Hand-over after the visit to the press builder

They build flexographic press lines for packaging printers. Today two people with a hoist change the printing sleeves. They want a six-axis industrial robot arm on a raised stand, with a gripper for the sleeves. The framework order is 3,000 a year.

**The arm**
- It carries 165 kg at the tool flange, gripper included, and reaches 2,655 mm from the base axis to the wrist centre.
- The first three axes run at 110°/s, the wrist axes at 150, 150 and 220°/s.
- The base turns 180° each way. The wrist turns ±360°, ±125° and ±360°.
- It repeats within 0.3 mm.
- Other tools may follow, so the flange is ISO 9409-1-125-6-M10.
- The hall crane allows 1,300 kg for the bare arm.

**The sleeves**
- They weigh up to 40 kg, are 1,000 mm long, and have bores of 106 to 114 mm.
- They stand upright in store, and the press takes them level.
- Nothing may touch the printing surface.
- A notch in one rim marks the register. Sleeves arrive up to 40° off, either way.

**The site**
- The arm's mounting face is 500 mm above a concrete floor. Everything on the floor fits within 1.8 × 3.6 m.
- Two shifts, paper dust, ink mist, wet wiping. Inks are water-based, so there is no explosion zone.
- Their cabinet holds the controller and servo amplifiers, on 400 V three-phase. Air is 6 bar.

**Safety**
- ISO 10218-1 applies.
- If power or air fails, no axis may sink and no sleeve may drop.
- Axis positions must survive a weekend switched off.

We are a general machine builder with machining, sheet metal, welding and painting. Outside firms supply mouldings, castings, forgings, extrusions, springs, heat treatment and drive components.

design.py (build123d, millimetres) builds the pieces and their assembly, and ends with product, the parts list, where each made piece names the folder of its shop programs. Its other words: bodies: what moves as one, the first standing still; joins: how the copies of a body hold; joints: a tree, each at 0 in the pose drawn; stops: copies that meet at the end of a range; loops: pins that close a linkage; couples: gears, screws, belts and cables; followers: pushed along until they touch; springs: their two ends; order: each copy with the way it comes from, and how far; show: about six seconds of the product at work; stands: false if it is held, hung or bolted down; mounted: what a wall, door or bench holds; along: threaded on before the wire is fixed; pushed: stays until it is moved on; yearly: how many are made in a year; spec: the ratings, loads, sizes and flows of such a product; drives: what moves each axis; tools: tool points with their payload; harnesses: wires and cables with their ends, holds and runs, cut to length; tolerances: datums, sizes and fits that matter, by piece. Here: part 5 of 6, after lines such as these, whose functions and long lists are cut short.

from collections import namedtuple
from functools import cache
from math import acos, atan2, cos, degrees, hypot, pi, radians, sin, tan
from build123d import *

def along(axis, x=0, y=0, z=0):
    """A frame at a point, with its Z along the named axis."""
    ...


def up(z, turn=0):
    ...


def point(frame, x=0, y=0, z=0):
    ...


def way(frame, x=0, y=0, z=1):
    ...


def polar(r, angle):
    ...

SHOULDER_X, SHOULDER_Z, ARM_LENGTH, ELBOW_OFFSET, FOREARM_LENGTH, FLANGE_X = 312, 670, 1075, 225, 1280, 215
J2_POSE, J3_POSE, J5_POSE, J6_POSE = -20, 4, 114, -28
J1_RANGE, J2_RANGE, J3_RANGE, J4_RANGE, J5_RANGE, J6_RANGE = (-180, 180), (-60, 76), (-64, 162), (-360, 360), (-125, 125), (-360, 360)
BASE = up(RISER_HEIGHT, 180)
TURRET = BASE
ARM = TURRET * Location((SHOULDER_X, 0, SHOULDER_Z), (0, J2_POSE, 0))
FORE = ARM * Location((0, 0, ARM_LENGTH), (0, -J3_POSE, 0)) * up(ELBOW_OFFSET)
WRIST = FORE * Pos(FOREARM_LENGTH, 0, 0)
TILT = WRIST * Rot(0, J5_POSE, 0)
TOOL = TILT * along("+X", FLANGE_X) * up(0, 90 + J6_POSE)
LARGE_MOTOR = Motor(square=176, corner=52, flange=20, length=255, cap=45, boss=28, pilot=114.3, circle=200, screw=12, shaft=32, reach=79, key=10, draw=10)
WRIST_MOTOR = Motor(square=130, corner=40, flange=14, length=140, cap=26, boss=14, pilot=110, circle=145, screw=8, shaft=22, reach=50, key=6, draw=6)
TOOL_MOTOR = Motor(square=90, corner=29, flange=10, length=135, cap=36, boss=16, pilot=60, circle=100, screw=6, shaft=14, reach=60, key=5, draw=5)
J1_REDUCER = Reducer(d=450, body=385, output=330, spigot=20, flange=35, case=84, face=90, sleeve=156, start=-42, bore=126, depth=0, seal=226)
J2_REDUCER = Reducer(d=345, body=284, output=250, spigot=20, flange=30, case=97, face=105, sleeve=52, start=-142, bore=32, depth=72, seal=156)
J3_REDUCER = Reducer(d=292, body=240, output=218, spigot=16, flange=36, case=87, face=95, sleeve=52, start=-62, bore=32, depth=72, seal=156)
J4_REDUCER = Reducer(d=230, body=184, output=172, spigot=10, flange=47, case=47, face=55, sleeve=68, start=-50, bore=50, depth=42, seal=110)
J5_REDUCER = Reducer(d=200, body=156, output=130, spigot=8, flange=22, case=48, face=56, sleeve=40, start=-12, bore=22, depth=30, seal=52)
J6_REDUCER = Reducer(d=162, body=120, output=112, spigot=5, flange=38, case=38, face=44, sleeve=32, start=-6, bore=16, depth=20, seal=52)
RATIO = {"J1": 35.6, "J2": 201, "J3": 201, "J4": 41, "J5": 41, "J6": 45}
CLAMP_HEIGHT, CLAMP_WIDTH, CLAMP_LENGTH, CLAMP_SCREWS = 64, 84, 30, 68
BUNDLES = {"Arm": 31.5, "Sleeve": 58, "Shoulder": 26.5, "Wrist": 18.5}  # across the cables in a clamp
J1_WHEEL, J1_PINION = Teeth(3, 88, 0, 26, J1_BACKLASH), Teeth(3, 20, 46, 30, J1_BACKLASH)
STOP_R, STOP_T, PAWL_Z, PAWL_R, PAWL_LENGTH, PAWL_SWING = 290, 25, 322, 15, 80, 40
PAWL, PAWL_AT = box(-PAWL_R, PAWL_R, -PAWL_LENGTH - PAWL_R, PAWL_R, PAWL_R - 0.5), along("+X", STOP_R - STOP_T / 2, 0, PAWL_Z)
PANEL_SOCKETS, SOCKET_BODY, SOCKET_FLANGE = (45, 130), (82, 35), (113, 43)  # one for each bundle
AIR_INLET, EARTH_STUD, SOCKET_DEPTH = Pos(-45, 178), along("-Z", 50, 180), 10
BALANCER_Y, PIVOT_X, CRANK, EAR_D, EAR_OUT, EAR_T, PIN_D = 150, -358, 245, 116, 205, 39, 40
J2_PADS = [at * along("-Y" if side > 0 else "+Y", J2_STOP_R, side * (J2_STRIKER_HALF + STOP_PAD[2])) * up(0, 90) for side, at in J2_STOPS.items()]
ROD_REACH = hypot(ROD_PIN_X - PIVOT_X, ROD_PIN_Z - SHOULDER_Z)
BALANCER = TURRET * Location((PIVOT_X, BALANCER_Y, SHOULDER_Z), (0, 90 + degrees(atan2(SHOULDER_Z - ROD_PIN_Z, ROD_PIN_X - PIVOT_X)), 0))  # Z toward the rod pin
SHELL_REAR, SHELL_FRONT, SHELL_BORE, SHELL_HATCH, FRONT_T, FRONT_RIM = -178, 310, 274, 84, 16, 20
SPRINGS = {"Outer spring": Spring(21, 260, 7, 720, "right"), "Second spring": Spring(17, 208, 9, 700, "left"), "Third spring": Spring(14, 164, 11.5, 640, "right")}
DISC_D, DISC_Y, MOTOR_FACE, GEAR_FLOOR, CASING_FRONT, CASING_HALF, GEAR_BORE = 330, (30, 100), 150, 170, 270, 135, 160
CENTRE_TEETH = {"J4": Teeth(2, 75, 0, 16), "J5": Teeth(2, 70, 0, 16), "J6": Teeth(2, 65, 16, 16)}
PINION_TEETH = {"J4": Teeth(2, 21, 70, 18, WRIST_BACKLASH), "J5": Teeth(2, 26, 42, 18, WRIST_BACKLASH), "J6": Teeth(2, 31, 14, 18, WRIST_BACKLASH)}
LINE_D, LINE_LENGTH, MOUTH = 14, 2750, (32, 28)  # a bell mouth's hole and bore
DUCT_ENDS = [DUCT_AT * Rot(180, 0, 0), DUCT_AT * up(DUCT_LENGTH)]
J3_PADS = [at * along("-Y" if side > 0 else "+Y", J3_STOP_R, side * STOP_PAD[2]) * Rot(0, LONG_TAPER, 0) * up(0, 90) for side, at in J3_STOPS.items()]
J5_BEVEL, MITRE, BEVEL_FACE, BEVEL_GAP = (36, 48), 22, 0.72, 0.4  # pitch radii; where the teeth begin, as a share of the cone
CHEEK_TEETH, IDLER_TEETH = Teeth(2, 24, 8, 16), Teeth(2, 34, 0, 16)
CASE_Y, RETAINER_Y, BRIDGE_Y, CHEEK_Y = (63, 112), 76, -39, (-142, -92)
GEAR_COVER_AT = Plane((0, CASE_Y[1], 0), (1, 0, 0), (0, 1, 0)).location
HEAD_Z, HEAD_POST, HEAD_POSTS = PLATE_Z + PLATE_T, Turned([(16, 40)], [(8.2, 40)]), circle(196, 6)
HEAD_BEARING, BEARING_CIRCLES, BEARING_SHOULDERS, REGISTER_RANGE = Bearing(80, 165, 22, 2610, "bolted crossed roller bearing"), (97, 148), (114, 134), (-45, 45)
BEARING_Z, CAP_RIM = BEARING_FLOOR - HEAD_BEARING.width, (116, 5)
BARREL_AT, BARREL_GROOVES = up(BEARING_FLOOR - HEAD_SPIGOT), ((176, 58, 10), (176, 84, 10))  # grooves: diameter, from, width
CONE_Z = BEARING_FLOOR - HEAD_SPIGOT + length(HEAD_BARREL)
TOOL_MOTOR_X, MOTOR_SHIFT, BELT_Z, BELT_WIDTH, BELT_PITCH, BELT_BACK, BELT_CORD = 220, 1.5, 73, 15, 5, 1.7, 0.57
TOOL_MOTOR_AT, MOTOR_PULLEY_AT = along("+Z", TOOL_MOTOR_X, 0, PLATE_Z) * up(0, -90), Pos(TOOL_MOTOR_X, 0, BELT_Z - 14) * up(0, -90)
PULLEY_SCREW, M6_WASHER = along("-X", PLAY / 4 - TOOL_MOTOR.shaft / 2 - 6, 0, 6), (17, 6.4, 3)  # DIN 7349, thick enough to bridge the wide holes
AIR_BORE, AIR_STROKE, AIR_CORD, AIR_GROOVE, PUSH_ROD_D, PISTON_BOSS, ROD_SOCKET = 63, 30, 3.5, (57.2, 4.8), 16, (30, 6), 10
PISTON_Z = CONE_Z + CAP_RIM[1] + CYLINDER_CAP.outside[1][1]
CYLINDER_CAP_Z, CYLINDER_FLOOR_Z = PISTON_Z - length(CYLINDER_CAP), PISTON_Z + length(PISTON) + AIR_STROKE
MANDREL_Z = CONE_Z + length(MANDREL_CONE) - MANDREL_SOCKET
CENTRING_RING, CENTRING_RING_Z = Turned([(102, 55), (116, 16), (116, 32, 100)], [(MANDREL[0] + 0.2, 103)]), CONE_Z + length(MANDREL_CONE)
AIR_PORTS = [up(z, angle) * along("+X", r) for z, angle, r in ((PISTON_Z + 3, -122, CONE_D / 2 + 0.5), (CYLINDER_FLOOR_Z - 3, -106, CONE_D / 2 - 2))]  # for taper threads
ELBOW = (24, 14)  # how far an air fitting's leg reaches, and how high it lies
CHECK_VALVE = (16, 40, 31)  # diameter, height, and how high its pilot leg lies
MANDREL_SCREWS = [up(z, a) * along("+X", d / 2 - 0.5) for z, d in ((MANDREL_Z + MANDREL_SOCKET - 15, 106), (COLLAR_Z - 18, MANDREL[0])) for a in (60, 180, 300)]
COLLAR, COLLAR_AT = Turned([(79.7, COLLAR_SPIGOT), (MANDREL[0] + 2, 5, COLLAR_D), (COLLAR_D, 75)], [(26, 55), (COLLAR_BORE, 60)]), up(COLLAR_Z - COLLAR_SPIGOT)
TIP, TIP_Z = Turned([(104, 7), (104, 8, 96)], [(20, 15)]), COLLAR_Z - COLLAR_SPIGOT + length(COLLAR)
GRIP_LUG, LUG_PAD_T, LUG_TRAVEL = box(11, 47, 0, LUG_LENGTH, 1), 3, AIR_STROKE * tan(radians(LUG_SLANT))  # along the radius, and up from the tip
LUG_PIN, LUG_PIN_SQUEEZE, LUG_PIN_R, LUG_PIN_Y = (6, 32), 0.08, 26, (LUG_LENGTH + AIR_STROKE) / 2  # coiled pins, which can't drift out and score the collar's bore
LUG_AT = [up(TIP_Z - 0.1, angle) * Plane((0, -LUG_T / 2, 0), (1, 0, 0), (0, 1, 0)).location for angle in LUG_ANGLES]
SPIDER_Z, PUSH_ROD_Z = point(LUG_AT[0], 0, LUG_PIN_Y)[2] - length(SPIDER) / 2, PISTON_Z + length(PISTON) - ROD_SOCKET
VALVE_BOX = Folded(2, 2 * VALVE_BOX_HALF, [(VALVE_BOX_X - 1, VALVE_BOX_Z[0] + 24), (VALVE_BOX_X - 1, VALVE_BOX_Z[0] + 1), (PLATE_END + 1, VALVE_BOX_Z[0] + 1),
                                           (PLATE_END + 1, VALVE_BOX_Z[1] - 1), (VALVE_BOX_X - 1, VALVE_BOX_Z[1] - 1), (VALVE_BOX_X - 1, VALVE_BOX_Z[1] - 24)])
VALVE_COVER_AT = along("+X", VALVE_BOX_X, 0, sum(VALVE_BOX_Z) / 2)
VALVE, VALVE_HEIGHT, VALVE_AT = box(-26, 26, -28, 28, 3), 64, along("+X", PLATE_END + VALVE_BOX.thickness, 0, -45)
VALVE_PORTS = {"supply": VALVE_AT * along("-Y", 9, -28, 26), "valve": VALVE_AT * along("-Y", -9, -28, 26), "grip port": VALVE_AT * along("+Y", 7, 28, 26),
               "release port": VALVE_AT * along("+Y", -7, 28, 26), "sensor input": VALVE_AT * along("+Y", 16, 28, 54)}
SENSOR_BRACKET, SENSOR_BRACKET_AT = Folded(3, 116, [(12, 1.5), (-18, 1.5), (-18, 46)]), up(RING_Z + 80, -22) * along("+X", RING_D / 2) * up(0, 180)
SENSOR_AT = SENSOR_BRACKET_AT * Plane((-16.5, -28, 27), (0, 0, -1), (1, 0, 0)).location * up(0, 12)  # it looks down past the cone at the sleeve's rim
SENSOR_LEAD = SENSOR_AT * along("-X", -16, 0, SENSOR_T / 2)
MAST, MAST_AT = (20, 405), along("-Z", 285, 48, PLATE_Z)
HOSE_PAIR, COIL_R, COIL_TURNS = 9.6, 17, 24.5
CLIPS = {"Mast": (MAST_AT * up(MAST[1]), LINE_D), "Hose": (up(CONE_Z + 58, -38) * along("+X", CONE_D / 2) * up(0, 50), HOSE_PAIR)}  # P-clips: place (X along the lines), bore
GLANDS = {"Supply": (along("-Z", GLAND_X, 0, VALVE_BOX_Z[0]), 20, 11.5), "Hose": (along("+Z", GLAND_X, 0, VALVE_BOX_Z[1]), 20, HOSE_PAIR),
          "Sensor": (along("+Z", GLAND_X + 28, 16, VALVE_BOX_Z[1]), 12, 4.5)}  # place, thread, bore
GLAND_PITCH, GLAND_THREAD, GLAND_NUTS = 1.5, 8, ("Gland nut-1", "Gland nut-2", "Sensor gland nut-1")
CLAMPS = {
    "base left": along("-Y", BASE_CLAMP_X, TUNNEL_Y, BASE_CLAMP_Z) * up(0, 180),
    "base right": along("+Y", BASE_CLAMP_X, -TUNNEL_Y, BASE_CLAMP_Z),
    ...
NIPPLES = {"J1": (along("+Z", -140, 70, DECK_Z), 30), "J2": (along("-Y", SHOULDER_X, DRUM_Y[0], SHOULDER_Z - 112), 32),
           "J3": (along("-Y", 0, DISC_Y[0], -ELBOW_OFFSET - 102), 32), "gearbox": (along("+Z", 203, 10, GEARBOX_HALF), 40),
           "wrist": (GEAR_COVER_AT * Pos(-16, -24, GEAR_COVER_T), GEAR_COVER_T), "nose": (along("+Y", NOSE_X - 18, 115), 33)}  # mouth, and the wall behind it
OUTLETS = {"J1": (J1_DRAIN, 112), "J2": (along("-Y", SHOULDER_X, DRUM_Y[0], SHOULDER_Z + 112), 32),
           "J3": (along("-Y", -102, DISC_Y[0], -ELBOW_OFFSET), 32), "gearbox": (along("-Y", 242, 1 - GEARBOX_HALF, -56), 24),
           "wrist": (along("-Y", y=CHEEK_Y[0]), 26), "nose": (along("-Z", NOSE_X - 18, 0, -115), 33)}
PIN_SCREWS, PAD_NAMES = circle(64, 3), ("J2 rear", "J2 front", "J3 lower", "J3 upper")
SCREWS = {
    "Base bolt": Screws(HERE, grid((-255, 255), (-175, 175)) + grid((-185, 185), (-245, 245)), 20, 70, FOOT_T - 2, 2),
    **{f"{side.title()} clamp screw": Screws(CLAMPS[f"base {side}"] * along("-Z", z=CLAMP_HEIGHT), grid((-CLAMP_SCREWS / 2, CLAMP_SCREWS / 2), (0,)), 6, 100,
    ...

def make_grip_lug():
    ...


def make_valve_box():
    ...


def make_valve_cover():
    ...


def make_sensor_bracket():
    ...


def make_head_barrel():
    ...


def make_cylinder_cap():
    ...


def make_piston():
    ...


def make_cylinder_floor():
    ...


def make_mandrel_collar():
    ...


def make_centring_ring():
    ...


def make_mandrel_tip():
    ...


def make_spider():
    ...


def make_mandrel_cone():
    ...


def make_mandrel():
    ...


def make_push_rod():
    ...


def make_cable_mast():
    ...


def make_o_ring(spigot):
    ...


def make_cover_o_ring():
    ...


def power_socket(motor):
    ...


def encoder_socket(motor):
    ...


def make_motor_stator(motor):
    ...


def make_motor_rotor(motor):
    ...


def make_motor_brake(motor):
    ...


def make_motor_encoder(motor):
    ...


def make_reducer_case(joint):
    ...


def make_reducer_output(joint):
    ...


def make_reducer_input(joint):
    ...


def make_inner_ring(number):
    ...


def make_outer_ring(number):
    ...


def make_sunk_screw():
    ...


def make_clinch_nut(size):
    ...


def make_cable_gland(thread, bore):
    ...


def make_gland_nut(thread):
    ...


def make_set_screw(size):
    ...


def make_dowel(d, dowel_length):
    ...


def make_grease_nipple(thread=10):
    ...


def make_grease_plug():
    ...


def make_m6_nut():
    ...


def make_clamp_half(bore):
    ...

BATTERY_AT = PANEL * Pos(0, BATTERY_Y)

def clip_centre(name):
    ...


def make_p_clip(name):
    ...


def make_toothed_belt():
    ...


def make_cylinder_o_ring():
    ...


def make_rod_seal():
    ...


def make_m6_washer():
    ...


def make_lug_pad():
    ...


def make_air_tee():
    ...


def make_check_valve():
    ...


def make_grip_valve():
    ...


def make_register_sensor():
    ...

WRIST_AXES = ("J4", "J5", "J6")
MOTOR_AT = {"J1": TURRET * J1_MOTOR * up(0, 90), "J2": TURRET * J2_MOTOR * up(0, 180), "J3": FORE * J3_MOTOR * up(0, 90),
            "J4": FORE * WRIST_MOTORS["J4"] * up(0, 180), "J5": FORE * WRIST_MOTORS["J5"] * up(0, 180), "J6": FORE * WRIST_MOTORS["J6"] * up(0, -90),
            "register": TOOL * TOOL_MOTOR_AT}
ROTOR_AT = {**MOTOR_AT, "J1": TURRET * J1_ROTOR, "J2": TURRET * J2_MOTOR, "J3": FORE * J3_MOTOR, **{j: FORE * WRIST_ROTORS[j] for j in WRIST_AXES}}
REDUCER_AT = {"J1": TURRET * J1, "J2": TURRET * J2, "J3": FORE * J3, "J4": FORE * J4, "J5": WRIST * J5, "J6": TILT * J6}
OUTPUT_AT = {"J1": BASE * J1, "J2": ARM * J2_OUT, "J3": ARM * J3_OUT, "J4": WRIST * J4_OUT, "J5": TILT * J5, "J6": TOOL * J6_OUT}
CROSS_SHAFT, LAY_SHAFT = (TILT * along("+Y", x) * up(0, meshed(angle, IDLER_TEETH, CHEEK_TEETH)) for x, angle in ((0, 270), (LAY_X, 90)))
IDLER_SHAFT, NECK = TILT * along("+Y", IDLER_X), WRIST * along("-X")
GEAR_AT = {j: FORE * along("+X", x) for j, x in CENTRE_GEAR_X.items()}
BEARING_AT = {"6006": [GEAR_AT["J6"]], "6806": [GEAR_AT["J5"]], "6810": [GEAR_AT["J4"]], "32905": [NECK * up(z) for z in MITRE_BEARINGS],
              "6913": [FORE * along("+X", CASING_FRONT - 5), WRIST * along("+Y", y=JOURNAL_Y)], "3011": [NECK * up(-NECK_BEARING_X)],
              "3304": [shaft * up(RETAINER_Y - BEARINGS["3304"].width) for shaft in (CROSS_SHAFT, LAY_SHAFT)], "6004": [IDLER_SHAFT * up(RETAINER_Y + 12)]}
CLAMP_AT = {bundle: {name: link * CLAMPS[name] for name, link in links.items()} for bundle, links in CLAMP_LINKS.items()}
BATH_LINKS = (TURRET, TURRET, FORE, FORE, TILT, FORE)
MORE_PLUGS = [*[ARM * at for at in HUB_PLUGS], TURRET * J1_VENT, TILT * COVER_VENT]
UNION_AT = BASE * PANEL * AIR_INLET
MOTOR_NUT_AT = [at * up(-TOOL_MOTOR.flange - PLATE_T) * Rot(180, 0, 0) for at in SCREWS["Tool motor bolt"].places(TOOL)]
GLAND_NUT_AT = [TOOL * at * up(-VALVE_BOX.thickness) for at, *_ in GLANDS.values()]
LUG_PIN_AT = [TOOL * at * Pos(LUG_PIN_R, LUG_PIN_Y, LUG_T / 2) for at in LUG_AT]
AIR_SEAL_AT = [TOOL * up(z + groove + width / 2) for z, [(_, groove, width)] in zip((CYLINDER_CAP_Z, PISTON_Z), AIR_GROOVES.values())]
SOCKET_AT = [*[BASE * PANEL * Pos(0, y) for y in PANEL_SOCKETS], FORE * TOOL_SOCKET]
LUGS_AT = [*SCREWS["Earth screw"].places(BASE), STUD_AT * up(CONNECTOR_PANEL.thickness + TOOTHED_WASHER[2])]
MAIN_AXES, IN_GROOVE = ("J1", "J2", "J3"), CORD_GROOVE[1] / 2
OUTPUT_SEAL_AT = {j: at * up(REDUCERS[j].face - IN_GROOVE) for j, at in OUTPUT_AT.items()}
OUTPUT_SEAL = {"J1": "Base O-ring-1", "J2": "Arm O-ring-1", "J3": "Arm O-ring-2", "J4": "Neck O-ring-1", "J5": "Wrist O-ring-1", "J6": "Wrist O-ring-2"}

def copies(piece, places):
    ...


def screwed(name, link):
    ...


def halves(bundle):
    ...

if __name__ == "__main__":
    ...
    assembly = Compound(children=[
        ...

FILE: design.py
        TOOL * MOTOR_PULLEY_AT * PULLEY_SCREW * make_set_screw(5),  # Pulley set screw-1
        TOOL * up(BELT_Z) * make_toothed_belt(),  # Toothed belt-1
        TOOL * BARREL_AT * make_head_barrel(),  # Head barrel-1
        TOOL * up(CONE_Z) * make_mandrel_cone(),  # Mandrel cone-1
        TOOL * up(CYLINDER_CAP_Z) * make_cylinder_cap(),  # Cylinder cap-1
        TOOL * up(PISTON_Z) * make_piston(),  # Piston-1
        *copies(make_cylinder_o_ring(), AIR_SEAL_AT),  # Cylinder O-ring
        TOOL * up(CYLINDER_FLOOR_Z) * make_cylinder_floor(),  # Cylinder floor-1

        TOOL * up(CYLINDER_FLOOR_Z + 1) * make_rod_seal(),  # Rod seal-1
        TOOL * AIR_PORTS[0] * make_check_valve(),  # Check valve-1
        TOOL * AIR_PORTS[1] * make_air_tee(),  # Air tee-1
        TOOL * up(PUSH_ROD_Z) * make_push_rod(),  # Push rod-1
        TOOL * up(MANDREL_Z) * make_mandrel(),  # Mandrel-1
        TOOL * up(CENTRING_RING_Z) * make_centring_ring(),  # Centring ring-1
        TOOL * COLLAR_AT * make_mandrel_collar(),  # Mandrel collar-1
        TOOL * up(SPIDER_Z) * make_spider(),  # Spider-1
        *copies(make_grip_lug(), [TOOL * at for at in LUG_AT]),  # Grip lug
        *copies(make_lug_pad(), [TOOL * at for at in LUG_AT]),  # Lug pad
        *copies(make_dowel(LUG_PIN[0] + LUG_PIN_SQUEEZE, LUG_PIN[1]), [at * up(-LUG_PIN[1] / 2) for at in LUG_PIN_AT]),  # Lug pin
        TOOL * up(TIP_Z) * make_mandrel_tip(),  # Mandrel tip-1
        TOOL * make_valve_box(),  # Valve box-1
        TOOL * VALVE_COVER_AT * make_valve_cover(),  # Valve cover-1
        TOOL * VALVE_AT * make_grip_valve(),  # Grip valve-1
        *copies(make_clinch_nut(5), SCREWS["Valve cover screw"].nuts(TOOL, VALVE_BOX)),  # Valve box nut
        TOOL * GLANDS["Supply"][0] * make_cable_gland(*GLANDS["Supply"][1:]),  # Supply gland-1
        TOOL * GLANDS["Hose"][0] * make_cable_gland(*GLANDS["Hose"][1:]),  # Hose gland-1
        TOOL * GLANDS["Sensor"][0] * make_cable_gland(*GLANDS["Sensor"][1:]),  # Sensor gland-1
        *copies(make_gland_nut(GLANDS["Supply"][1]), GLAND_NUT_AT[:2]),  # Gland nut
        GLAND_NUT_AT[2] * make_gland_nut(GLANDS["Sensor"][1]),  # Sensor gland nut-1
        TOOL * SENSOR_BRACKET_AT * make_sensor_bracket(),  # Sensor bracket-1
        TOOL * SENSOR_AT * make_register_sensor(),  # Register sensor-1
        TOOL * MAST_AT * make_cable_mast(),  # Cable mast-1
        TOOL * CLIPS["Mast"][0] * make_p_clip("Mast"),  # Mast clip-1
        TOOL * CLIPS["Hose"][0] * make_p_clip("Hose"),  # Hose clip-1
        *screwed("Mast clip screw", TOOL),  # Mast clip screw
        *screwed("Hose clip screw", TOOL),  # Hose clip screw
        *screwed("Flange bolt", TOOL),  # Flange bolt
        *screwed("Gripper bolt", TOOL),  # Gripper bolt
        *screwed("Head bolt", TOOL),  # Head bolt
        *screwed("Barrel bolt", TOOL),  # Barrel bolt
        *screwed("Cone bolt", TOOL),  # Cone bolt
        *copies(make_sunk_screw(), [TOOL * at for at in MANDREL_SCREWS]),  # Mandrel screw
        *screwed("Tool motor bolt", TOOL),  # Tool motor bolt
        *copies(make_m6_washer(), MOTOR_NUT_AT),  # Tool motor washer
        *copies(make_m6_nut(), [at * up(M6_WASHER[2]) for at in MOTOR_NUT_AT]),  # Tool motor nut
        *screwed("Head bearing screw", TOOL),  # Head bearing screw
        *screwed("Piston screw", TOOL),  # Piston screw
        *screwed("Spider screw", TOOL),  # Spider screw
        *screwed("Tip screw", TOOL),  # Tip screw
        *screwed("Valve box screw", TOOL),  # Valve box screw
        *screwed("Valve screw", TOOL),  # Valve screw
        *screwed("Valve cover screw", TOOL),  # Valve cover screw
        *screwed("Sensor bracket screw", TOOL),  # Sensor bracket screw
        *screwed("Sensor screw", TOOL),  # Sensor screw
        *screwed("Mast bolt", TOOL),  # Mast bolt
        *copies(make_motor_stator(LARGE_MOTOR), [MOTOR_AT[j] for j in MAIN_AXES]),  # Large motor stator
        *copies(make_motor_rotor(LARGE_MOTOR), [ROTOR_AT[j] for j in MAIN_AXES]),  # Large motor rotor
        *copies(make_motor_brake(LARGE_MOTOR), [MOTOR_AT[j] for j in MAIN_AXES]),  # Large motor brake
        *copies(make_motor_encoder(LARGE_MOTOR), [MOTOR_AT[j] for j in MAIN_AXES]),  # Large motor encoder
        *copies(make_o_ring(LARGE_MOTOR.pilot), [MOTOR_AT[j] * up(-IN_GROOVE) for j in MAIN_AXES]),  # Large motor O-ring
        *copies(make_motor_stator(WRIST_MOTOR), [MOTOR_AT[j] for j in WRIST_AXES]),  # Wrist motor stator
        *copies(make_motor_rotor(WRIST_MOTOR), [ROTOR_AT[j] for j in WRIST_AXES]),  # Wrist motor rotor
        *copies(make_motor_brake(WRIST_MOTOR), [MOTOR_AT[j] for j in WRIST_AXES]),  # Wrist motor brake
        *copies(make_motor_encoder(WRIST_MOTOR), [MOTOR_AT[j] for j in WRIST_AXES]),  # Wrist motor encoder
        *copies(make_o_ring(WRIST_MOTOR.pilot), [MOTOR_AT[j] * up(-IN_GROOVE) for j in WRIST_AXES]),  # Wrist motor O-ring
        MOTOR_AT["register"] * make_motor_stator(TOOL_MOTOR),  # Tool motor stator-1
        MOTOR_AT["register"] * make_motor_rotor(TOOL_MOTOR),  # Tool motor rotor-1
        MOTOR_AT["register"] * make_motor_brake(TOOL_MOTOR),  # Tool motor brake-1
        MOTOR_AT["register"] * make_motor_encoder(TOOL_MOTOR),  # Tool motor encoder-1
        REDUCER_AT["J1"] * make_reducer_case("J1"),  # J1 reducer case-1
        OUTPUT_AT["J1"] * make_reducer_output("J1"),  # J1 reducer output-1
        REDUCER_AT["J1"] * make_reducer_input("J1"),  # J1 reducer input-1
        REDUCER_AT["J1"] * up(IN_GROOVE) * make_o_ring(J1_REDUCER.body),  # J1 reducer O-ring-1
        REDUCER_AT["J2"] * make_reducer_case("J2"),  # J2 reducer case-1
        OUTPUT_AT["J2"] * make_reducer_output("J2"),  # J2 reducer output-1
        REDUCER_AT["J2"] * make_reducer_input("J2"),  # J2 reducer input-1
        REDUCER_AT["J2"] * up(IN_GROOVE) * make_o_ring(J2_REDUCER.body),  # J2 reducer O-ring-1
        REDUCER_AT["J3"] * make_reducer_case("J3"),  # J3 reducer case-1
        OUTPUT_AT["J3"] * make_reducer_output("J3"),  # J3 reducer output-1
        REDUCER_AT["J3"] * make_reducer_input("J3"),  # J3 reducer input-1
        REDUCER_AT["J3"] * up(IN_GROOVE) * make_o_ring(J3_REDUCER.body),  # J3 reducer O-ring-1
        REDUCER_AT["J4"] * make_reducer_case("J4"),  # J4 reducer case-1
        OUTPUT_AT["J4"] * make_reducer_output("J4"),  # J4 reducer output-1
        REDUCER_AT["J4"] * make_reducer_input("J4"),  # J4 reducer input-1
        REDUCER_AT["J4"] * up(IN_GROOVE) * make_o_ring(J4_REDUCER.body),  # J4 reducer O-ring-1
        REDUCER_AT["J5"] * make_reducer_case("J5"),  # J5 reducer case-1
        OUTPUT_AT["J5"] * make_reducer_output("J5"),  # J5 reducer output-1
        REDUCER_AT["J5"] * make_reducer_input("J5"),  # J5 reducer input-1
        REDUCER_AT["J5"] * up(IN_GROOVE) * make_o_ring(J5_REDUCER.body),  # J5 reducer O-ring-1
        REDUCER_AT["J6"] * make_reducer_case("J6"),  # J6 reducer case-1
        OUTPUT_AT["J6"] * make_reducer_output("J6"),  # J6 reducer output-1
        REDUCER_AT["J6"] * make_reducer_input("J6"),  # J6 reducer input-1
        REDUCER_AT["J6"] * up(IN_GROOVE) * make_o_ring(J6_REDUCER.body),  # J6 reducer O-ring-1
        OUTPUT_SEAL_AT["J1"] * make_o_ring(J1_REDUCER.seal),  # Base O-ring-1
        *copies(make_o_ring(J2_REDUCER.seal), [OUTPUT_SEAL_AT["J2"], OUTPUT_SEAL_AT["J3"], FORE * along("+X", CASING_FRONT - IN_GROOVE)]),  # Arm O-ring
        OUTPUT_SEAL_AT["J4"] * make_o_ring(J4_REDUCER.seal),  # Neck O-ring-1
        *copies(make_o_ring(J5_REDUCER.seal), [OUTPUT_SEAL_AT["J5"], OUTPUT_SEAL_AT["J6"]]),  # Wrist O-ring
        TILT * GEAR_COVER_AT * up(-IN_GROOVE) * make_cover_o_ring(),  # Cover O-ring-1
        *copies(make_inner_ring("6004"), BEARING_AT["6004"]),  # Bearing 6004 inner ring
        *copies(make_outer_ring("6004"), BEARING_AT["6004"]),  # Bearing 6004 outer ring
        *copies(make_inner_ring("6006"), BEARING_AT["6006"]),  # Bearing 6006 inner ring
        *copies(make_outer_ring("6006"), BEARING_AT["6006"]),  # Bearing 6006 outer ring
        *copies(make_inner_ring("6806"), BEARING_AT["6806"]),  # Bearing 6806 inner ring
        *copies(make_outer_ring("6806"), BEARING_AT["6806"]),  # Bearing 6806 outer ring
        *copies(make_inner_ring("6810"), BEARING_AT["6810"]),  # Bearing 6810 inner ring
        *copies(make_outer_ring("6810"), BEARING_AT["6810"]),  # Bearing 6810 outer ring
        *copies(make_inner_ring("6913"), BEARING_AT["6913"]),  # Bearing 6913 inner ring
        *copies(make_outer_ring("6913"), BEARING_AT["6913"]),  # Bearing 6913 outer ring
        *copies(make_inner_ring("3011"), BEARING_AT["3011"]),  # Bearing 3011 inner ring
        *copies(make_outer_ring("3011"), BEARING_AT["3011"]),  # Bearing 3011 outer ring
        *copies(make_inner_ring("3304"), BEARING_AT["3304"]),  # Bearing 3304 inner ring
        *copies(make_outer_ring("3304"), BEARING_AT["3304"]),  # Bearing 3304 outer ring
        *copies(make_inner_ring("32905"), BEARING_AT["32905"]),  # Bearing 32905 inner ring
        *copies(make_outer_ring("32905"), BEARING_AT["32905"]),  # Bearing 32905 outer ring
        *copies(make_clamp_half(BUNDLES["Arm"]), halves("Arm")),  # Arm cable clamp
        *copies(make_clamp_half(BUNDLES["Sleeve"]), halves("Sleeve")),  # Sleeve cable clamp
        *copies(make_clamp_half(BUNDLES["Shoulder"]), halves("Shoulder")),  # Shoulder cable clamp
        *copies(make_clamp_half(BUNDLES["Wrist"]), halves("Wrist")),  # Wrist cable clamp
        *copies(make_grease_nipple(), [link * at for link, (at, _) in zip(BATH_LINKS, NIPPLES.values())]),  # Grease nipple
        *copies(make_grease_plug(), [link * at for link, (at, _) in zip(BATH_LINKS, OUTLETS.values())] + MORE_PLUGS),  # Grease plug
    ])


# ---------------------------------------------------------------- bodies, joints, drives, wiring, order
def each(*names):
    """Copies by name: all the screws of a set, the one copy of a piece, or a numbered copy."""
    found = []
    for name in names:
        found += [f"{name}-{k + 1}" for k in range(len(SCREWS[name].points))] if name in SCREWS else [name if name.rpartition("-")[2].isdigit() else f"{name}-1"]
    return found


def numbered(name, *numbers):
    return [f"{name}-{k}" for k in numbers]


def every(name, places):
    return numbered(name, *range(1, len(places) + 1))


def clamp(name, *which):
    """The lower (0) and the upper (1) half of a clamp."""
    bundle, names = next((bundle, list(clamps)) for bundle, clamps in CLAMP_AT.items() if name in clamps)
    return numbered(f"{bundle} cable clamp", *[names.index(name) + 1 + half * len(names) for half in which or (0, 1)])


def inner(number, k=1):
    return f"Bearing {number} inner ring-{k}"


def outer(number, k=1):
    return f"Bearing {number} outer ring-{k}"


def rings(number, k=1):
    return inner(number, k), outer(number, k)


MOTORS = {**{j: ("Large", k + 1, LARGE_MOTOR) for k, j in enumerate(MAIN_AXES)}, **{j: ("Wrist", k + 1, WRIST_MOTOR) for k, j in enumerate(WRIST_AXES)},
          "register": ("Tool", 1, TOOL_MOTOR)}


def motor(joint, part):
    return f"{MOTORS[joint][0]} motor {part}-{MOTORS[joint][1]}"


def motor_frame(joint):
    return [motor(joint, part) for part in ("stator", "brake", "encoder")]


def mounted_motor(joint):
    return *motor_frame(joint), motor(joint, "O-ring"), f"{joint} motor bolt"


def mounted_output(joint):
    return f"{joint} reducer output", OUTPUT_SEAL[joint]


def mounted_case(joint):
    return f"{joint} reducer case", f"{joint} reducer O-ring", f"{joint} case bolt"


CLINCHED = {"Connector panel": numbered("M4 clinch nut", *range(1, 13)), "Connector box": numbered("M5 clinch nut", *range(1, 7)), "Cable hood": numbered("M6 clinch nut", 1, 2),
            "Valve box": numbered("Valve box nut", 1, 2, 3, 4)}
LUGS = {f"lug {k}": at for k, at in enumerate(LUG_PIN_AT, 1)}
BODIES = {
    "base": each("Base"),
    "turret": each("Turret", "Lip seal", *mounted_case("J1"), *mounted_case("J2"), *mounted_motor("J1"), *mounted_motor("J2"), "Cable guard", "Cable guard screw",
                   *clamp("deck left"), *clamp("deck front"), *clamp("deck right"), "Deck clamp screw", *numbered("Stop pad", 1, 2), "J2 rear pad screw",
                   "J2 front pad screw", "Pawl pin", *numbered("Pawl washer", 1, 2), *numbered("Trunnion pin", 1, 2), "Left trunnion screw", "Right trunnion screw",
                   *numbered("Grease nipple", 1, 2), *numbered("Grease plug", 2, 13)),
    "stop pawl": each("Stop pawl"),
    "lower arm": each("Lower arm", *mounted_output("J2"), *mounted_output("J3"), "J2 output bolt", "J3 output bolt", "Rod pin", "Rod pin screw", "Arm cover",
                      "Arm cover screw", *clamp("arm low"), *clamp("arm high"), "Arm clamp screw", *numbered("Grease plug", *range(7, 13))),
    "forearm": each("Elbow casing", "Forearm", "Forearm bolt", *mounted_case("J3"), *mounted_case("J4"), *[n for j in ("J3", *WRIST_AXES) for n in mounted_motor(j)],
                    outer("6006"), outer("6913"), "Wave spring", *numbered("Stop pad", 3, 4), "J3 lower pad screw", "J3 upper pad screw", "Cable hood", "Hood screw",
                    "Hood clamp screw", "Casing clamp screw", *clamp("hood"), *clamp("casing"), *clamp("gearbox"), "Gearbox clamp screw", "Plug guard", "Plug guard screw",
                    "Cable duct", "Duct screw", *numbered("Duct plug", 1, 2), "Socket plate", "Socket plate screw", "Panel socket-3", "Tool socket screw",
                    *numbered("Grease nipple", 3, 4, 6), *numbered("Grease plug", 3, 4, 6), "Arm O-ring-3", "Nose seal", "Root seal",
                    *every("Duct end plate", DUCT_ENDS), *every("Duct grommet", DUCT_ENDS), "Duct rear screw", "Duct front screw", *CLINCHED["Cable hood"]),
    "wrist": each("Wrist body", "Wrist plate", *mounted_output("J4"), "J4 output bolt", "Neck shim", "Neck spacer", outer("3011"), outer("6913", 2), "Cheek seal",
                  *mounted_case("J5")),
    "tilting housing": each("Tilting housing", "Wrist cheek", *mounted_output("J5"), "J5 output bolt", "Cheek bolt", *numbered("Cheek dowel", 1, 2), inner("6913", 2),
                            outer("3304"), outer("3304", 2), inner("6004"), "Idler pin", "Idler screw", "End washer-6", "Bearing retainer", "Retainer screw",
                            "Gear cover", "Cover O-ring", "Gear cover screw", "Grease nipple-5", *numbered("Grease plug", 5, 14), *mounted_case("J6")),
    "flange": each("Tool flange", *mounted_output("J6"), "Flange bolt", *numbered("Flange dowel", 1, 2), "Output dowel", "Flange plug", "Gripper adapter",
                   "Gripper plate", "Gripper bolt", *every("Head post", HEAD_POSTS), "Head ring", "Head bolt", outer("RU124"), "Head bearing screw", "Toothed belt",
                   *motor_frame("register"), "Tool motor bolt", *every("Tool motor washer", MOTOR_NUT_AT), *every("Tool motor nut", MOTOR_NUT_AT),
                   "Cable mast", "Mast bolt", "Mast clip", "Mast clip screw", "Valve box", "Valve box screw", *CLINCHED["Valve box"], "Valve cover", "Valve cover screw",
                   "Grip valve", "Valve screw", *[f"{name} gland" for name in GLANDS], *GLAND_NUTS,
                   "Sensor bracket", "Sensor bracket screw", "Register sensor", "Sensor screw"),
    "mandrel": each("Head barrel", inner("RU124"), "Head pulley", "Barrel bolt", "Mandrel cone", "Cone bolt", "Cylinder cap", "Cylinder O-ring-1", "Cylinder floor", "Rod seal",
                    "Check valve", "Air tee", "Hose clip", "Hose clip screw", "Mandrel", "Centring ring", *every("Mandrel screw", MANDREL_SCREWS), "Mandrel collar", "Mandrel tip", "Tip screw"),
    "piston": each("Piston", "Cylinder O-ring-2", "Piston screw", "Push rod", "Spider", "Spider screw", *every("Lug pin", LUG_AT)),
    **{lug: each(f"Grip lug-{k}", f"Lug pad-{k}") for k, lug in enumerate(LUGS, 1)},
    "balancer": each("Balancer shell", "Balancer front plate", "Front plate bolt", "Rod guide", "Guide screw", "Rear cap", "Rear cap screw",
                     *numbered("Guide bush", 1, 2), "Rod wiper", "Guide nipple", *numbered("Trunnion bush", 1, 2), *SPRINGS),
    "balancer rod": each("Balancer rod", "Rod eye", "Rod stud", "Rod eye bush", "Spring plate", "Spring plate bolt"),
    "register rotor": each(motor("register", "rotor"), "Motor pulley", "Pulley set screw"),
    "J1 input": each("J1 reducer input", "J1 centre gear", "J1 gear screw"),
    "J1 rotor": each(motor("J1", "rotor"), "J1 pinion", "J1 end washer", "J1 draw bolt"),
    **{f"{j} rotor": each(motor(j, "rotor"), f"{j} reducer input", f"{j} draw bolt") for j in ("J2", "J3")},
    **{f"{j} rotor": each(motor(j, "rotor"), f"{j} pinion", f"End washer-{k + 1}", f"{j} draw bolt") for k, j in enumerate(WRIST_AXES)},
    "J4 shaft": each("J4 drive shaft", "J4 centre gear", "Set screw-1", inner("6913"), outer("6810"), "J4 reducer input", *numbered("J5 shaft seal", 1, 2)),
    "J5 shaft": each("J5 drive shaft", "J5 centre gear", "Set screw-2", inner("6810"), outer("6806"), outer("32905"), outer("32905", 2), inner("3011"),
                     "J5 bevel pinion", "J5 pinion shim", "Pinion lock nut", "J5 coupling", *numbered("J6 shaft seal", 1, 2)),
    "J6 shaft": each("J6 drive shaft", "J6 centre gear", "Set screw-3", inner("6006"), inner("6806"), inner("32905"), inner("32905", 2), "J6 shaft mitre",
                     "Shaft mitre shim", "Mitre lock nut"),
    "J5 input": each("J5 reducer input", "J5 bevel wheel", "J5 wheel shim", "J5 bevel bolt"),
    "J6 cross shaft": each("Cross shaft mitre", "Cheek mitre shim-1", "Gear support ring-1", "Cheek gear-1", "Key-1", "End washer-4", "Cheek gear screw-1", inner("3304")),
    "J6 idler": each("Idler gear", outer("6004"), "Idler circlip"),
    "J6 lay shaft": each("Lay shaft mitre", "Cheek mitre shim-2", "Gear support ring-2", "Cheek gear-2", "Key-2", "End washer-5", "Cheek gear screw-2", inner("3304", 2)),
    "J6 input": each("J6 reducer input", "J6 input mitre", "Input mitre shim", "J6 bevel bolt"),
}


def hinge(name, on, frame, moves=None, travel=None, pose=0):
    joint = {"name": name, "type": "hinge", "on": on, "moves": moves or name, "at": point(frame), "axis": way(frame)}
    return joint | ({"range": [end - pose for end in travel]} if travel else {})


def rod_travel(j2):
    return hypot(SHOULDER_X - PIVOT_X - CRANK * cos(radians(j2)), CRANK * sin(radians(j2))) - ROD_REACH


# The ranges are the bare arm's. J1, J2 and J3 have end stops just past both ends; the wrist's ends are the controller's alone.
# The gripper's mast and motor have to pass the forearm: J6 goes all round with the wrist straight, and J5 from end to end with the mast turned aside.
JOINTS = [
    hinge("J1", "base", REDUCER_AT["J1"] * Rot(180, 0, 0), "turret", J1_RANGE),
    hinge("J2", "turret", REDUCER_AT["J2"], "lower arm", J2_RANGE, J2_POSE),
    hinge("J3", "lower arm", REDUCER_AT["J3"] * Rot(180, 0, 0), "forearm", J3_RANGE, J3_POSE),
    hinge("J4", "forearm", REDUCER_AT["J4"], "wrist", J4_RANGE),
    hinge("J5", "wrist", WRIST * along("+Y"), "tilting housing", J5_RANGE, J5_POSE) | {"after": {"J6": -90 - J6_POSE}},
    hinge("J6", "tilting housing", REDUCER_AT["J6"], "flange", J6_RANGE, J6_POSE) | {"after": {"J5": -J5_POSE}},
    hinge("balancer", "turret", BALANCER * along("+Y")),
    hinge("stop pawl", "turret", TURRET * PAWL_AT, travel=(-PAWL_SWING, PAWL_SWING)) | {"holds_by": "load"},
    {"name": "balancer rod", "type": "slide", "on": "balancer", "moves": "balancer rod", "at": point(BALANCER, z=SHELL_FRONT), "axis": way(BALANCER),
     "range": [rod_travel(0) - 1, rod_travel(J2_RANGE[1]) + 1]},
    hinge("register", "flange", TOOL * up(BEARING_Z), "mandrel", REGISTER_RANGE),
    {"name": "grip", "type": "slide", "on": "mandrel", "moves": "piston", "at": point(TOOL, z=CYLINDER_FLOOR_Z), "axis": way(TOOL), "range": [0, AIR_STROKE]},
    *[{"name": lug, "type": "slide", "on": "mandrel", "moves": lug, "at": point(at), "axis": way(at, 1, 0, 0), "range": [0, LUG_TRAVEL]} for lug, at in LUGS.items()],
    hinge("register rotor", "flange", ROTOR_AT["register"]),
    hinge("J1 input", "turret", REDUCER_AT["J1"]),
    *[hinge(f"{j} rotor", "turret", ROTOR_AT[j]) for j in ("J1", "J2")],
    *[hinge(f"{j} rotor", "forearm", ROTOR_AT[j]) for j in ("J3", *WRIST_AXES)],
    *[hinge(f"{j} shaft", "forearm", GEAR_AT[j]) for j in WRIST_AXES],
    hinge("J5 input", "wrist", REDUCER_AT["J5"]),
    hinge("J6 cross shaft", "tilting housing", CROSS_SHAFT * up(RETAINER_Y)),
    hinge("J6 idler", "tilting housing", IDLER_SHAFT * up(RETAINER_Y)),
    hinge("J6 lay shaft", "tilting housing", LAY_SHAFT * up(RETAINER_Y)),
    hinge("J6 input", "tilting housing", REDUCER_AT["J6"]),
]


def unit(follows, drive, ratio, follower, driver):
    return {"follows": follows, "drive": drive, "ratio": ratio, "between": each(follower, driver), "unit": True}


def geared(follows, drive, teeth, driver_teeth, follower, driver):
    return {"follows": follows, "drive": drive, "ratio": -driver_teeth.count / teeth.count, "between": each(follower, driver)}


# Each wrist train is given for its own axis alone; the turns that J4 adds to the J5 and J6 shafts, and J5 to J6's, are the controller's.
# The bevel sets are lapped pairs from a gear maker, with no housing of their own; their teeth are left out
COUPLES = [
    *[unit(f"{j} {fast}", j, RATIO[j], f"{j} reducer input", f"{j} reducer output")
      for j, fast in (("J1", "input"), ("J2", "rotor"), ("J3", "rotor"), ("J4", "shaft"), ("J5", "input"), ("J6", "input"))],
    geared("J1 rotor", "J1 input", J1_PINION, J1_WHEEL, "J1 pinion", "J1 centre gear"),
    unit("J5 shaft", "J5 input", J5_BEVEL[1] / J5_BEVEL[0], "J5 bevel pinion", "J5 bevel wheel"),
    unit("J6 lay shaft", "J6 input", -1, "Lay shaft mitre", "J6 input mitre"),
    geared("J6 idler", "J6 lay shaft", IDLER_TEETH, CHEEK_TEETH, "Idler gear", "Cheek gear-2"),
    geared("J6 cross shaft", "J6 idler", CHEEK_TEETH, IDLER_TEETH, "Cheek gear-1", "Idler gear"),
    unit("J6 shaft", "J6 cross shaft", 1, "J6 shaft mitre", "Cross shaft mitre"),
    *[geared(f"{j} rotor", f"{j} shaft", PINION_TEETH[j], CENTRE_TEETH[j], f"{j} pinion", f"{j} centre gear") for j in WRIST_AXES],
    {"follows": "register rotor", "drive": "register", "between": each("Motor pulley", "Head pulley"), "belt": "Toothed belt-1"},
]
# Rated and peak torque (N m) and speed: the motor's through the gearing at 80%, or what the reducer bears.
RATINGS = {"J1": (3750, 7800, 110), "J2": (4800, 11000, 110), "J3": (4800, 8000, 110), "J4": (1400, 2700, 150), "J5": (1350, 2200, 150), "J6": (800, 1200, 220),
           "register": (15, 30, 180)}
TURNS_WITH = {"J5": {"with": "J4"}, "J6": {"with": "J5"}}  # J6's motor turns with J4 as well
DRIVES = [{"joint": j, "by": [motor(j, "stator"), motor(j, "rotor")], "rated": rated, "peak": peak, "speed": speed, "brake": True} | TURNS_WITH.get(j, {})
          for j, (rated, peak, speed) in RATINGS.items()]
DRIVES += [{"joint": "grip", "by": each("Mandrel cone", "Piston"), "rated": 1600, "peak": 1800, "speed": 60}]  # N, at 6 bar less the seals' friction

# The controller's cabinet is left out; all rails come in by the two panel sockets, one for J1 and J2 and one for the axes above.
#   400 V three-phase from one fused servo amplifier channel an axis: J1 to J3 18 A (42 peak), J4 to J6 7 A (14 peak), the gripper's 1.6 A (5 peak), in each motor's power cable.
#   90 V DC from the brake outputs, 0.5 A each, on two more cores of the same cable; the cabinet's stop circuit cuts both, and the brakes fall in.
#   5 V from the amplifier's encoder inputs, 0.3 A each, with a serial pair, in each motor's screened encoder cable.
#   6 V from the four cells on the panel, through the encoder cables, keeps the turn counts while the supply is off.
#   Earth goes from each socket to a screw of its own in the base casting, to the panel's stud and to each motor; screens end on the plugs' shells.
#   The controller senses a collision by the motors' currents.
#   24 V, 0.3 A, and an IO-Link line from the cabinet's I/O, in one cable to the gripper's valve terminal; the register sensor plugs into that.
#   Air at 6 bar comes by the panel's union and the forearm socket's air contact to the valve. Without current or air the check valve on the cylinder shuts, and the lugs hold.
POWER_CABLE = {"Large": (4, 13, 18), "Wrist": (1.5, 9, 7), "Tool": (0.5, 6.5, 1.6)}  # mm2, diameter, amps
EARTH_WIRE = "4 mm2 green-yellow"
# In the order of the six-pole M23 and M17 power inserts, whose third place is the leading earth contact on the shell
POWER_CORES = {"U": "red", "V": "white", "PE": "green-yellow", "BK+": "orange", "BK-": "blue", "W": "black"}
ENCODER_CORES = {"+5V": "red 0.5 mm2", "0V": "black 0.5 mm2", "SD": "white", "/SD": "brown", "+6V": "violet"}
VALVE_CORES, VALVE_PINS = {"L+": "brown", "L-": "blue", "C/Q": "black"}, (15, 16, 17)
SOCKET_AXES = {"shoulder": ("J1", "J2"), "arm": ("J3", *WRIST_AXES, "register")}
# The cables' jackets end behind their socket. There the cores of these nets meet in one crimped splice each, with the battery's lead or the earth lead and one wire to the pin.
SHARED_PINS, STRIPPED_AT = {"PE": "1", "+6V": "2", "0V": "3"}, 35


def motor_cables(socket, k, joint, to_socket=None):
    """A motor's two cables, to its own plugs or pin for pin to another socket."""
    mm2, d, amps = POWER_CABLE[MOTORS[joint][0]]

    def cores(colours, first, load):
        return [[net if net in SHARED_PINS else f"{joint} {net}", str(12 * k + first + n), str(n + (first if to_socket else 1)), colour, load.get(net, 0)]
                for n, (net, colour) in enumerate(colours.items())]

    return [{"kind": f"6x{mm2} torsion flex robot cable 600 V", "d": d, "from": socket, "to": to_socket or f"{joint} power",
             "cores": cores(POWER_CORES, 4, {"U": amps, "V": amps, "W": amps, "BK+": 0.5, "BK-": 0.5})},
            {"kind": "5x0.25 screened torsion robot cable", "d": 5.5, "from": socket, "to": to_socket or f"{joint} encoder",
             "cores": cores(ENCODER_CORES, 10, {"+5V": 0.3, "0V": 0.3})}]


def valve_cable(start, first, to, pins):
    return {"kind": "3x0.25 torsion robot cable", "d": 4.5, "from": start, "to": to,
            "cores": [[net, str(first + k), str(pin), colour, 0.3] for k, ((net, colour), pin) in enumerate(zip(VALVE_CORES.items(), pins))]}


def panel_cables(socket):
    cables = [cable for k, joint in enumerate(SOCKET_AXES[socket]) for cable in motor_cables(f"{socket} strip", k, joint, "tool" if joint == "register" else None)]
    return cables + [valve_cable("arm strip", 64, "tool", VALVE_PINS)] * (socket == "arm")


def panel_wires(socket):
    """The bare cores from the jackets' end to their pins and splices, and what else each splice takes."""
    wires = []
    for cable in panel_cables(socket):
        for net, pin, _, colour, amps in cable["cores"]:
            size = colour if "mm2" in colour else f"{cable['kind'].split()[0][2:]} mm2 {colour}"
            wires.append([net, f"{socket} strip.{pin}", f"{socket} {net}.1" if net in SHARED_PINS else f"{socket}.{pin}", f"{size} flex", amps])
    for net, source, size in (("PE", f"{socket} earth.1", EARTH_WIRE), ("+6V", "battery.1", "AWG22 red"), ("0V", "battery.2", "AWG22 black")):
        wires.append([net, source, f"{socket} {net}.1", size, 0.01])
    return wires + [["PE", f"{socket} PE.1", f"{socket}.{SHARED_PINS['PE']}", EARTH_WIRE], ["+6V", f"{socket} +6V.1", f"{socket}.{SHARED_PINS['+6V']}", "AWG22 red", 0.01],
                    ["0V", f"{socket} 0V.1", f"{socket}.{SHARED_PINS['0V']}", "1.5 mm2 black", 0.3 * len(SOCKET_AXES[socket])]]


def hose(start, to, d=6, bore=4):
    return {"kind": f"PU hose {d}x{bore}", "d": d, "from": start, "to": to}


def end(on, by, frame, **words):
    return {"on": each(on)[0], "by": by, "at": point(frame), "out": way(frame)} | words


def socket_end(k, inside=True, **words):
    at = SOCKET_AT[k - 1]
    mouth = at * Rot(0, 180, 0) * up(SOCKET_DEPTH) if inside else at * up(14)
    return end(f"Panel socket-{k}", "heavy-duty", mouth, row=way(at, 1, 0, 0), amps=40, keyed="coding pins", **words)

def splice_ends(socket, y, clamp_name):
    """Where a socket's jackets end, just past their clamp, and its three splices, which lie under it in the connector box."""
    strip = {"by": "strip", "at": point(BASE * Pos(-STRIPPED_AT, 0) * CLAMPS[clamp_name], z=CLAMP_HEIGHT / 2), "along": way(BASE, -1, 0, 0)}
    return {f"{socket} strip": strip} | {f"{socket} {net}": {"by": "splice", "at": point(BASE, -405, y + 22 * (k - 1), 40), "along": way(BASE)} for k, net in enumerate(SHARED_PINS)}


def lug_end(k, on, out):
    return {"on": on, "by": "ring M6", "at": point(LUGS_AT[k]), "out": way(BASE, *out), "row": way(LUGS_AT[k])}


def motor_plugs(joint, exit_way):
    words, sizes = {"keyed": "coded inserts and labels"} | ({"exit": exit_way} if exit_way else {}), MOTORS[joint][2]
    return {f"{joint} power": end(motor(joint, "stator"), "M23" if joint in MAIN_AXES else "M17", MOTOR_AT[joint] * power_socket(sizes), **words),
            f"{joint} encoder": end(motor(joint, "encoder"), "M12 5", MOTOR_AT[joint] * encoder_socket(sizes), **words)}


def hold(frame, x, y, z, heading, **words):
    return {"at": point(frame, x, y, z), "along": way(frame, *heading)} | words


PLUG_EXITS = {"J1": way(TURRET, 1, 0, -0.6), "J2": way(TURRET, -1, 0, 0), "J3": None, "J4": way(FORE, 1, 0, 0.9), "J5": way(FORE, 1, 0, -0.9),
              "J6": way(FORE, 1, -0.9, 0)}
ENDS = {
    "shoulder": socket_end(1), "arm": socket_end(2), "tool": socket_end(3), "air": end("Air union", "fitting", UNION_AT * Rot(0, 180, 0) * up(16)),
    **splice_ends("shoulder", PANEL_SOCKETS[0], "base right"), **splice_ends("arm", PANEL_SOCKETS[1], "base left"),
    "battery": end("Battery case", "lead", BASE * BATTERY_AT * Rot(0, 180, 0) * up(8)),
    "arm earth": lug_end(0, "Earth screw-1", (0, 1, 0)), "shoulder earth": lug_end(1, "Earth screw-2", (0, 1, 0)), "panel earth": lug_end(2, "Earth stud-1", (0, 0, -1)),
    **{name: plug for joint, exit_way in PLUG_EXITS.items() for name, plug in motor_plugs(joint, exit_way).items()},
}
HOLDS = {name: hold(at, 0, 0, CLAMP_HEIGHT / 2, (0, 1, 0), by=clamp(name)[0]) for clamps in CLAMP_AT.values() for name, at in clamps.items()}
HOLDS |= {"shoulder fan": hold(BASE, -378, -12, 97, (-1, 2, 0)), "arm fan": hold(BASE, -378, 101, 97, (-1, 0.9, 0))}  # the bare cores part for pins and splices
TOOL_HOLDS = {name.lower(): hold(TOOL * at * clip_centre(name), 0, 0, 0, (1, 0, 0), by=f"{name} clip-1") for name, (at, _) in CLIPS.items()}
TOOL_HOLDS |= {f"{name.lower()} gland": hold(TOOL * at, 0, 0, 10, (0, 0, 1), by=f"{name} gland-1") for name, (at, *_) in GLANDS.items()}
TOOL_ENDS = {"robot": socket_end(3, False, exit=way(FORE), fitted_in_place=True), **motor_plugs("register", way(TOOL, 1, 0, -1.5)),
             **{name: end("Grip valve", "fitting", TOOL * VALVE_PORTS[name]) for name in ("supply", "grip port", "release port")},
             **{name: end("Grip valve", "M8 4", TOOL * VALVE_PORTS[name], fitted_in_place=True, keyed="pins and sockets") for name in ("valve", "sensor input")},
             "grip": end("Check valve", "fitting", TOOL * AIR_PORTS[0] * along("+X", ELBOW[0], 0, ELBOW[1])),
             "release": end("Air tee", "fitting", TOOL * AIR_PORTS[1] * along("+X", ELBOW[0], 0, ELBOW[1])),
             "tee": end("Air tee", "fitting", TOOL * AIR_PORTS[1] * along("-X", -ELBOW[0], 0, ELBOW[1])),
             "pilot": end("Check valve", "fitting", TOOL * AIR_PORTS[0] * along("-X", -ELBOW[0], 0, CHECK_VALVE[2])),
             "sensor": end("Register sensor", "lead", TOOL * SENSOR_LEAD)}


def led(link, *places):
    return [point(link, *place) for place in places]


def coiled(link, r, turns, *places):
    """Points on a coil that winds round a smooth line through the places, and opens out into its tails."""
    middle, count = Edge.make_spline([Vector(place) for place in places]), round(8 * turns)
    steps = [1 + 8 / 2 ** min(k, count - 1 - k) for k in range(count)]
    shares = [sum(steps[:k]) / sum(steps) for k in range(count + 1)]
    return [point(link * Plane(middle @ t, Vector(0, 1, 0).cross(middle % t), middle % t).location, *polar(r, 45 * k)) for k, t in enumerate(shares)]


def tool_harness(name, runs, cables):
    stops = [stop for run in runs for stop in (run["via"] if isinstance(run, dict) else run) if isinstance(stop, str)]
    return {"name": name, "after": "Duct plug-2", "runs": runs, "cables": cables,
            "ends": {stop: TOOL_ENDS[stop] for stop in stops if stop in TOOL_ENDS}, "holds": {stop: TOOL_HOLDS[stop] for stop in stops if stop in TOOL_HOLDS}}


def to_motor(start, joint, power, encoder, *points):
    return [[start, power, *points, f"{joint} power"], [start, encoder, *points, f"{joint} encoder"]]


SLEEVE = f"grey sleeve {BUNDLES['Sleeve'] - 1}"  # a padded cloth jacket
RUNS = [
    *[[f"{socket} fan", mm, f"{socket} {net}"] for socket, lengths in (("shoulder", (80, 95, 115)), ("arm", (70, 75, 90))) for net, mm in zip(SHARED_PINS, lengths)],
    {"via": ["shoulder", 85, "shoulder fan", 90, "shoulder strip", STRIPPED_AT, "base right"], "cover": "braid"},
    {"via": ["arm", 65, "arm fan", 65, "arm strip", STRIPPED_AT, "base left"], "cover": "braid"},
    ["battery", 215, *led(BASE, (-420, -90, 150)), "shoulder fan"], ["battery", 335, *led(BASE, (-400, -30, 170)), "arm fan"],
    ["air", 270, "base left"], ["arm earth", 90, "arm fan"], ["shoulder earth", 120, "shoulder fan"], ["panel earth", 180, "arm fan"],
    # Both bundles make a free half turn round the base's floor before they rise, which shares J1's turn with the stretch in the pipe.
    {"via": ["base right", 1330, *led(BASE, (-110, -130, 40), (40, -170, 30), (150, -90, 30), (60, -35, 60), (15, -22, 200), (10, -15, 390), (55, -45, 480)), "deck right"],
     "cover": "braid"},
    *to_motor("deck right", "J1", 440, 480, point(TURRET, 135, -300, 490)), *to_motor("deck right", "J2", 380, 420, point(TURRET, 160, -290, 470)),
    {"via": ["base left", 1330, *led(BASE, (-110, 130, 40), (40, 170, 30), (150, 90, 30), (60, 35, 60), (15, 22, 200), (-15, 5, 390), (-10, 60, 460)), "deck left"],
     "cover": "braid"},
    {"via": ["deck left", 215, *led(TURRET, (25, 245, 412)), "deck front"], "cover": "braid"},
    {"via": ["deck front", 805, *led(TURRET, (230, 295, 455)), *led(ARM, (-80, 315, -40), (-45, 300, 160), (25, 245, 330)), "arm low"], "cover": SLEEVE},
    {"via": ["arm low", 170, "arm high"], "cover": SLEEVE},
    {"via": ["arm high", 915, *led(ARM, (40, 265, 743), (92, 285, 826), (200, 285, 900)), *led(FORE, (290, 280, -260)), "hood"], "cover": SLEEVE},
    {"via": ["hood", 232, "casing"], "cover": "braid"},
    {"via": ["casing", 310, *led(FORE, (300, -165, -70)), "gearbox"], "cover": "braid"},
    *to_motor("casing", "J3", 240, 300), *to_motor("gearbox", "J4", 165, 220), *to_motor("gearbox", "J5", 165, 220),
    *to_motor("casing", "J6", 500, 560, *led(FORE, (230, -150, -175), (150, -80, -175), (115, 10, -120))),
    {"via": ["hood", 290, *led(FORE, (400, 90, -115)), "tool"], "cover": "braid"},
]
TOOL_RUNS = [
    {"via": ["robot", LINE_LENGTH, *led(FORE, (640, -240, -180), (600, -440, -310), (400, -460, -280), (300, -300, -80), (285, -150, 80), (300, -40, 128)),
             *[point(FORE * at) for at in DUCT_ENDS], *led(WRIST, (-270, 0, 150), (-60, 0, 150)), "mast"], "cover": "sleeve"},
    *to_motor("mast", "register", 405, 350, point(TOOL, 340, -20, -310)),
    {"via": ["mast", 290, *led(TOOL, (385, 10, -300)), "supply gland"], "cover": "white sleeve"}, ["supply gland", 105, "supply"], ["supply gland", 70, "valve"],
]
HOSE_LOOP = [(360, 0, 130), (375, 10, 330), (350, 15, 465), (260, 15, 535), (155, 5, 495), (105, -15, 425)]
HOSE_RUNS = [["grip port", 95, "hose gland"], ["release port", 95, "hose gland"], ["hose", 110, "grip"], ["hose", 115, "release"],
             {"via": ["hose gland", 850, *led(TOOL, *HOSE_LOOP), "hose"], "cover": "spiral"}]
SENSOR_RUNS = [["sensor input", 62, "sensor gland"],  # a coiled lead, threaded on the hoses
               {"via": ["sensor gland", 2840, *coiled(TOOL, COIL_R, COIL_TURNS, *HOSE_LOOP), *led(TOOL, (110, -25, 375), (185, -65, 270), (190, -70, 220)), "sensor"], "dressed": True}]
HARNESSES = [
    {"name": "Arm harness", "after": clamp("gearbox")[0], "ends": ENDS, "holds": HOLDS, "runs": RUNS,
     "wires": [*panel_wires("shoulder"), *panel_wires("arm"), ["PE", "arm PE.1", "panel earth.1", EARTH_WIRE]],
     "cables": [*panel_cables("shoulder"), *panel_cables("arm"), hose("air", "tool")]},
    tool_harness("Tool harness", TOOL_RUNS, [*motor_cables("robot", 0, "register"), valve_cable("robot", VALVE_PINS[0], "valve", (1, 3, 4)), hose("robot", "supply")]),
    tool_harness("Grip hoses", HOSE_RUNS, [hose(f"{name} port", name, 4, 2.5) for name in ("grip", "release")]),
    tool_harness("Pilot hose", [["tee", 125, "pilot"]], [hose("tee", "pilot", 4, 2.5)]),  # release pressure opens the check valve
    tool_harness("Sensor lead", SENSOR_RUNS, [valve_cable("sensor", 1, "sensor input", (1, 3, 4)) | {"kind": "3x0.25 heat-set spiral cable"}]),
]


def put(frame, travel, *names):
    """A step: the copies come down the frame's Z, or up it if the travel is negative."""
    return {"put": [n for name in names for n in ([name] if name[0] == "@" else each(name))], "from": way(frame, z=travel), "travel": abs(travel)}


def drive_in(link, *names):
    return [put(link * SCREWS[name].frame, SCREWS[name].length + SCREWS[name].sunk + 2, name) for name in names]


def drive_in_from_side(link, name, washers=()):
    """Bolts, or their washers, behind a wider part: each comes in radially, and then along its hole."""
    screws, frame = SCREWS[name], link * SCREWS[name].frame
    return [{"put": [copy], "path": [[(screws.length + 4) * v for v in way(frame)], [200 * v for v in way(frame, x, y, 0)]]} for copy, (x, y) in zip(washers or each(name), screws.points)]


def group(name, first, *steps):
    return {"group": name, "steps": [{"put": each(*first)}, *steps]}


def fit_reducer(joint, link, travel=60, *on_it):
    at = REDUCER_AT[joint]
    return [group(f"{joint} reducer", [f"{joint} reducer {part}" for part in ("case", "output", "input")], put(at, -160, f"{joint} reducer O-ring"),
                  put(at, 10, OUTPUT_SEAL[joint]), *on_it),
            put(at, travel, f"@{joint} reducer"), *drive_in(link, f"{joint} case bolt")]


def fit_pads(link, *numbers):
    return [step for k in numbers for step in (put(link * (J2_PADS + J3_PADS)[k - 1], 20, f"Stop pad-{k}"), *drive_in(link, f"{PAD_NAMES[k - 1]} pad screw"))]


def fit_halves(half):
    return [put(at, 20, *clamp(name, half)) for clamps in CLAMP_AT.values() for name, at in clamps.items()]
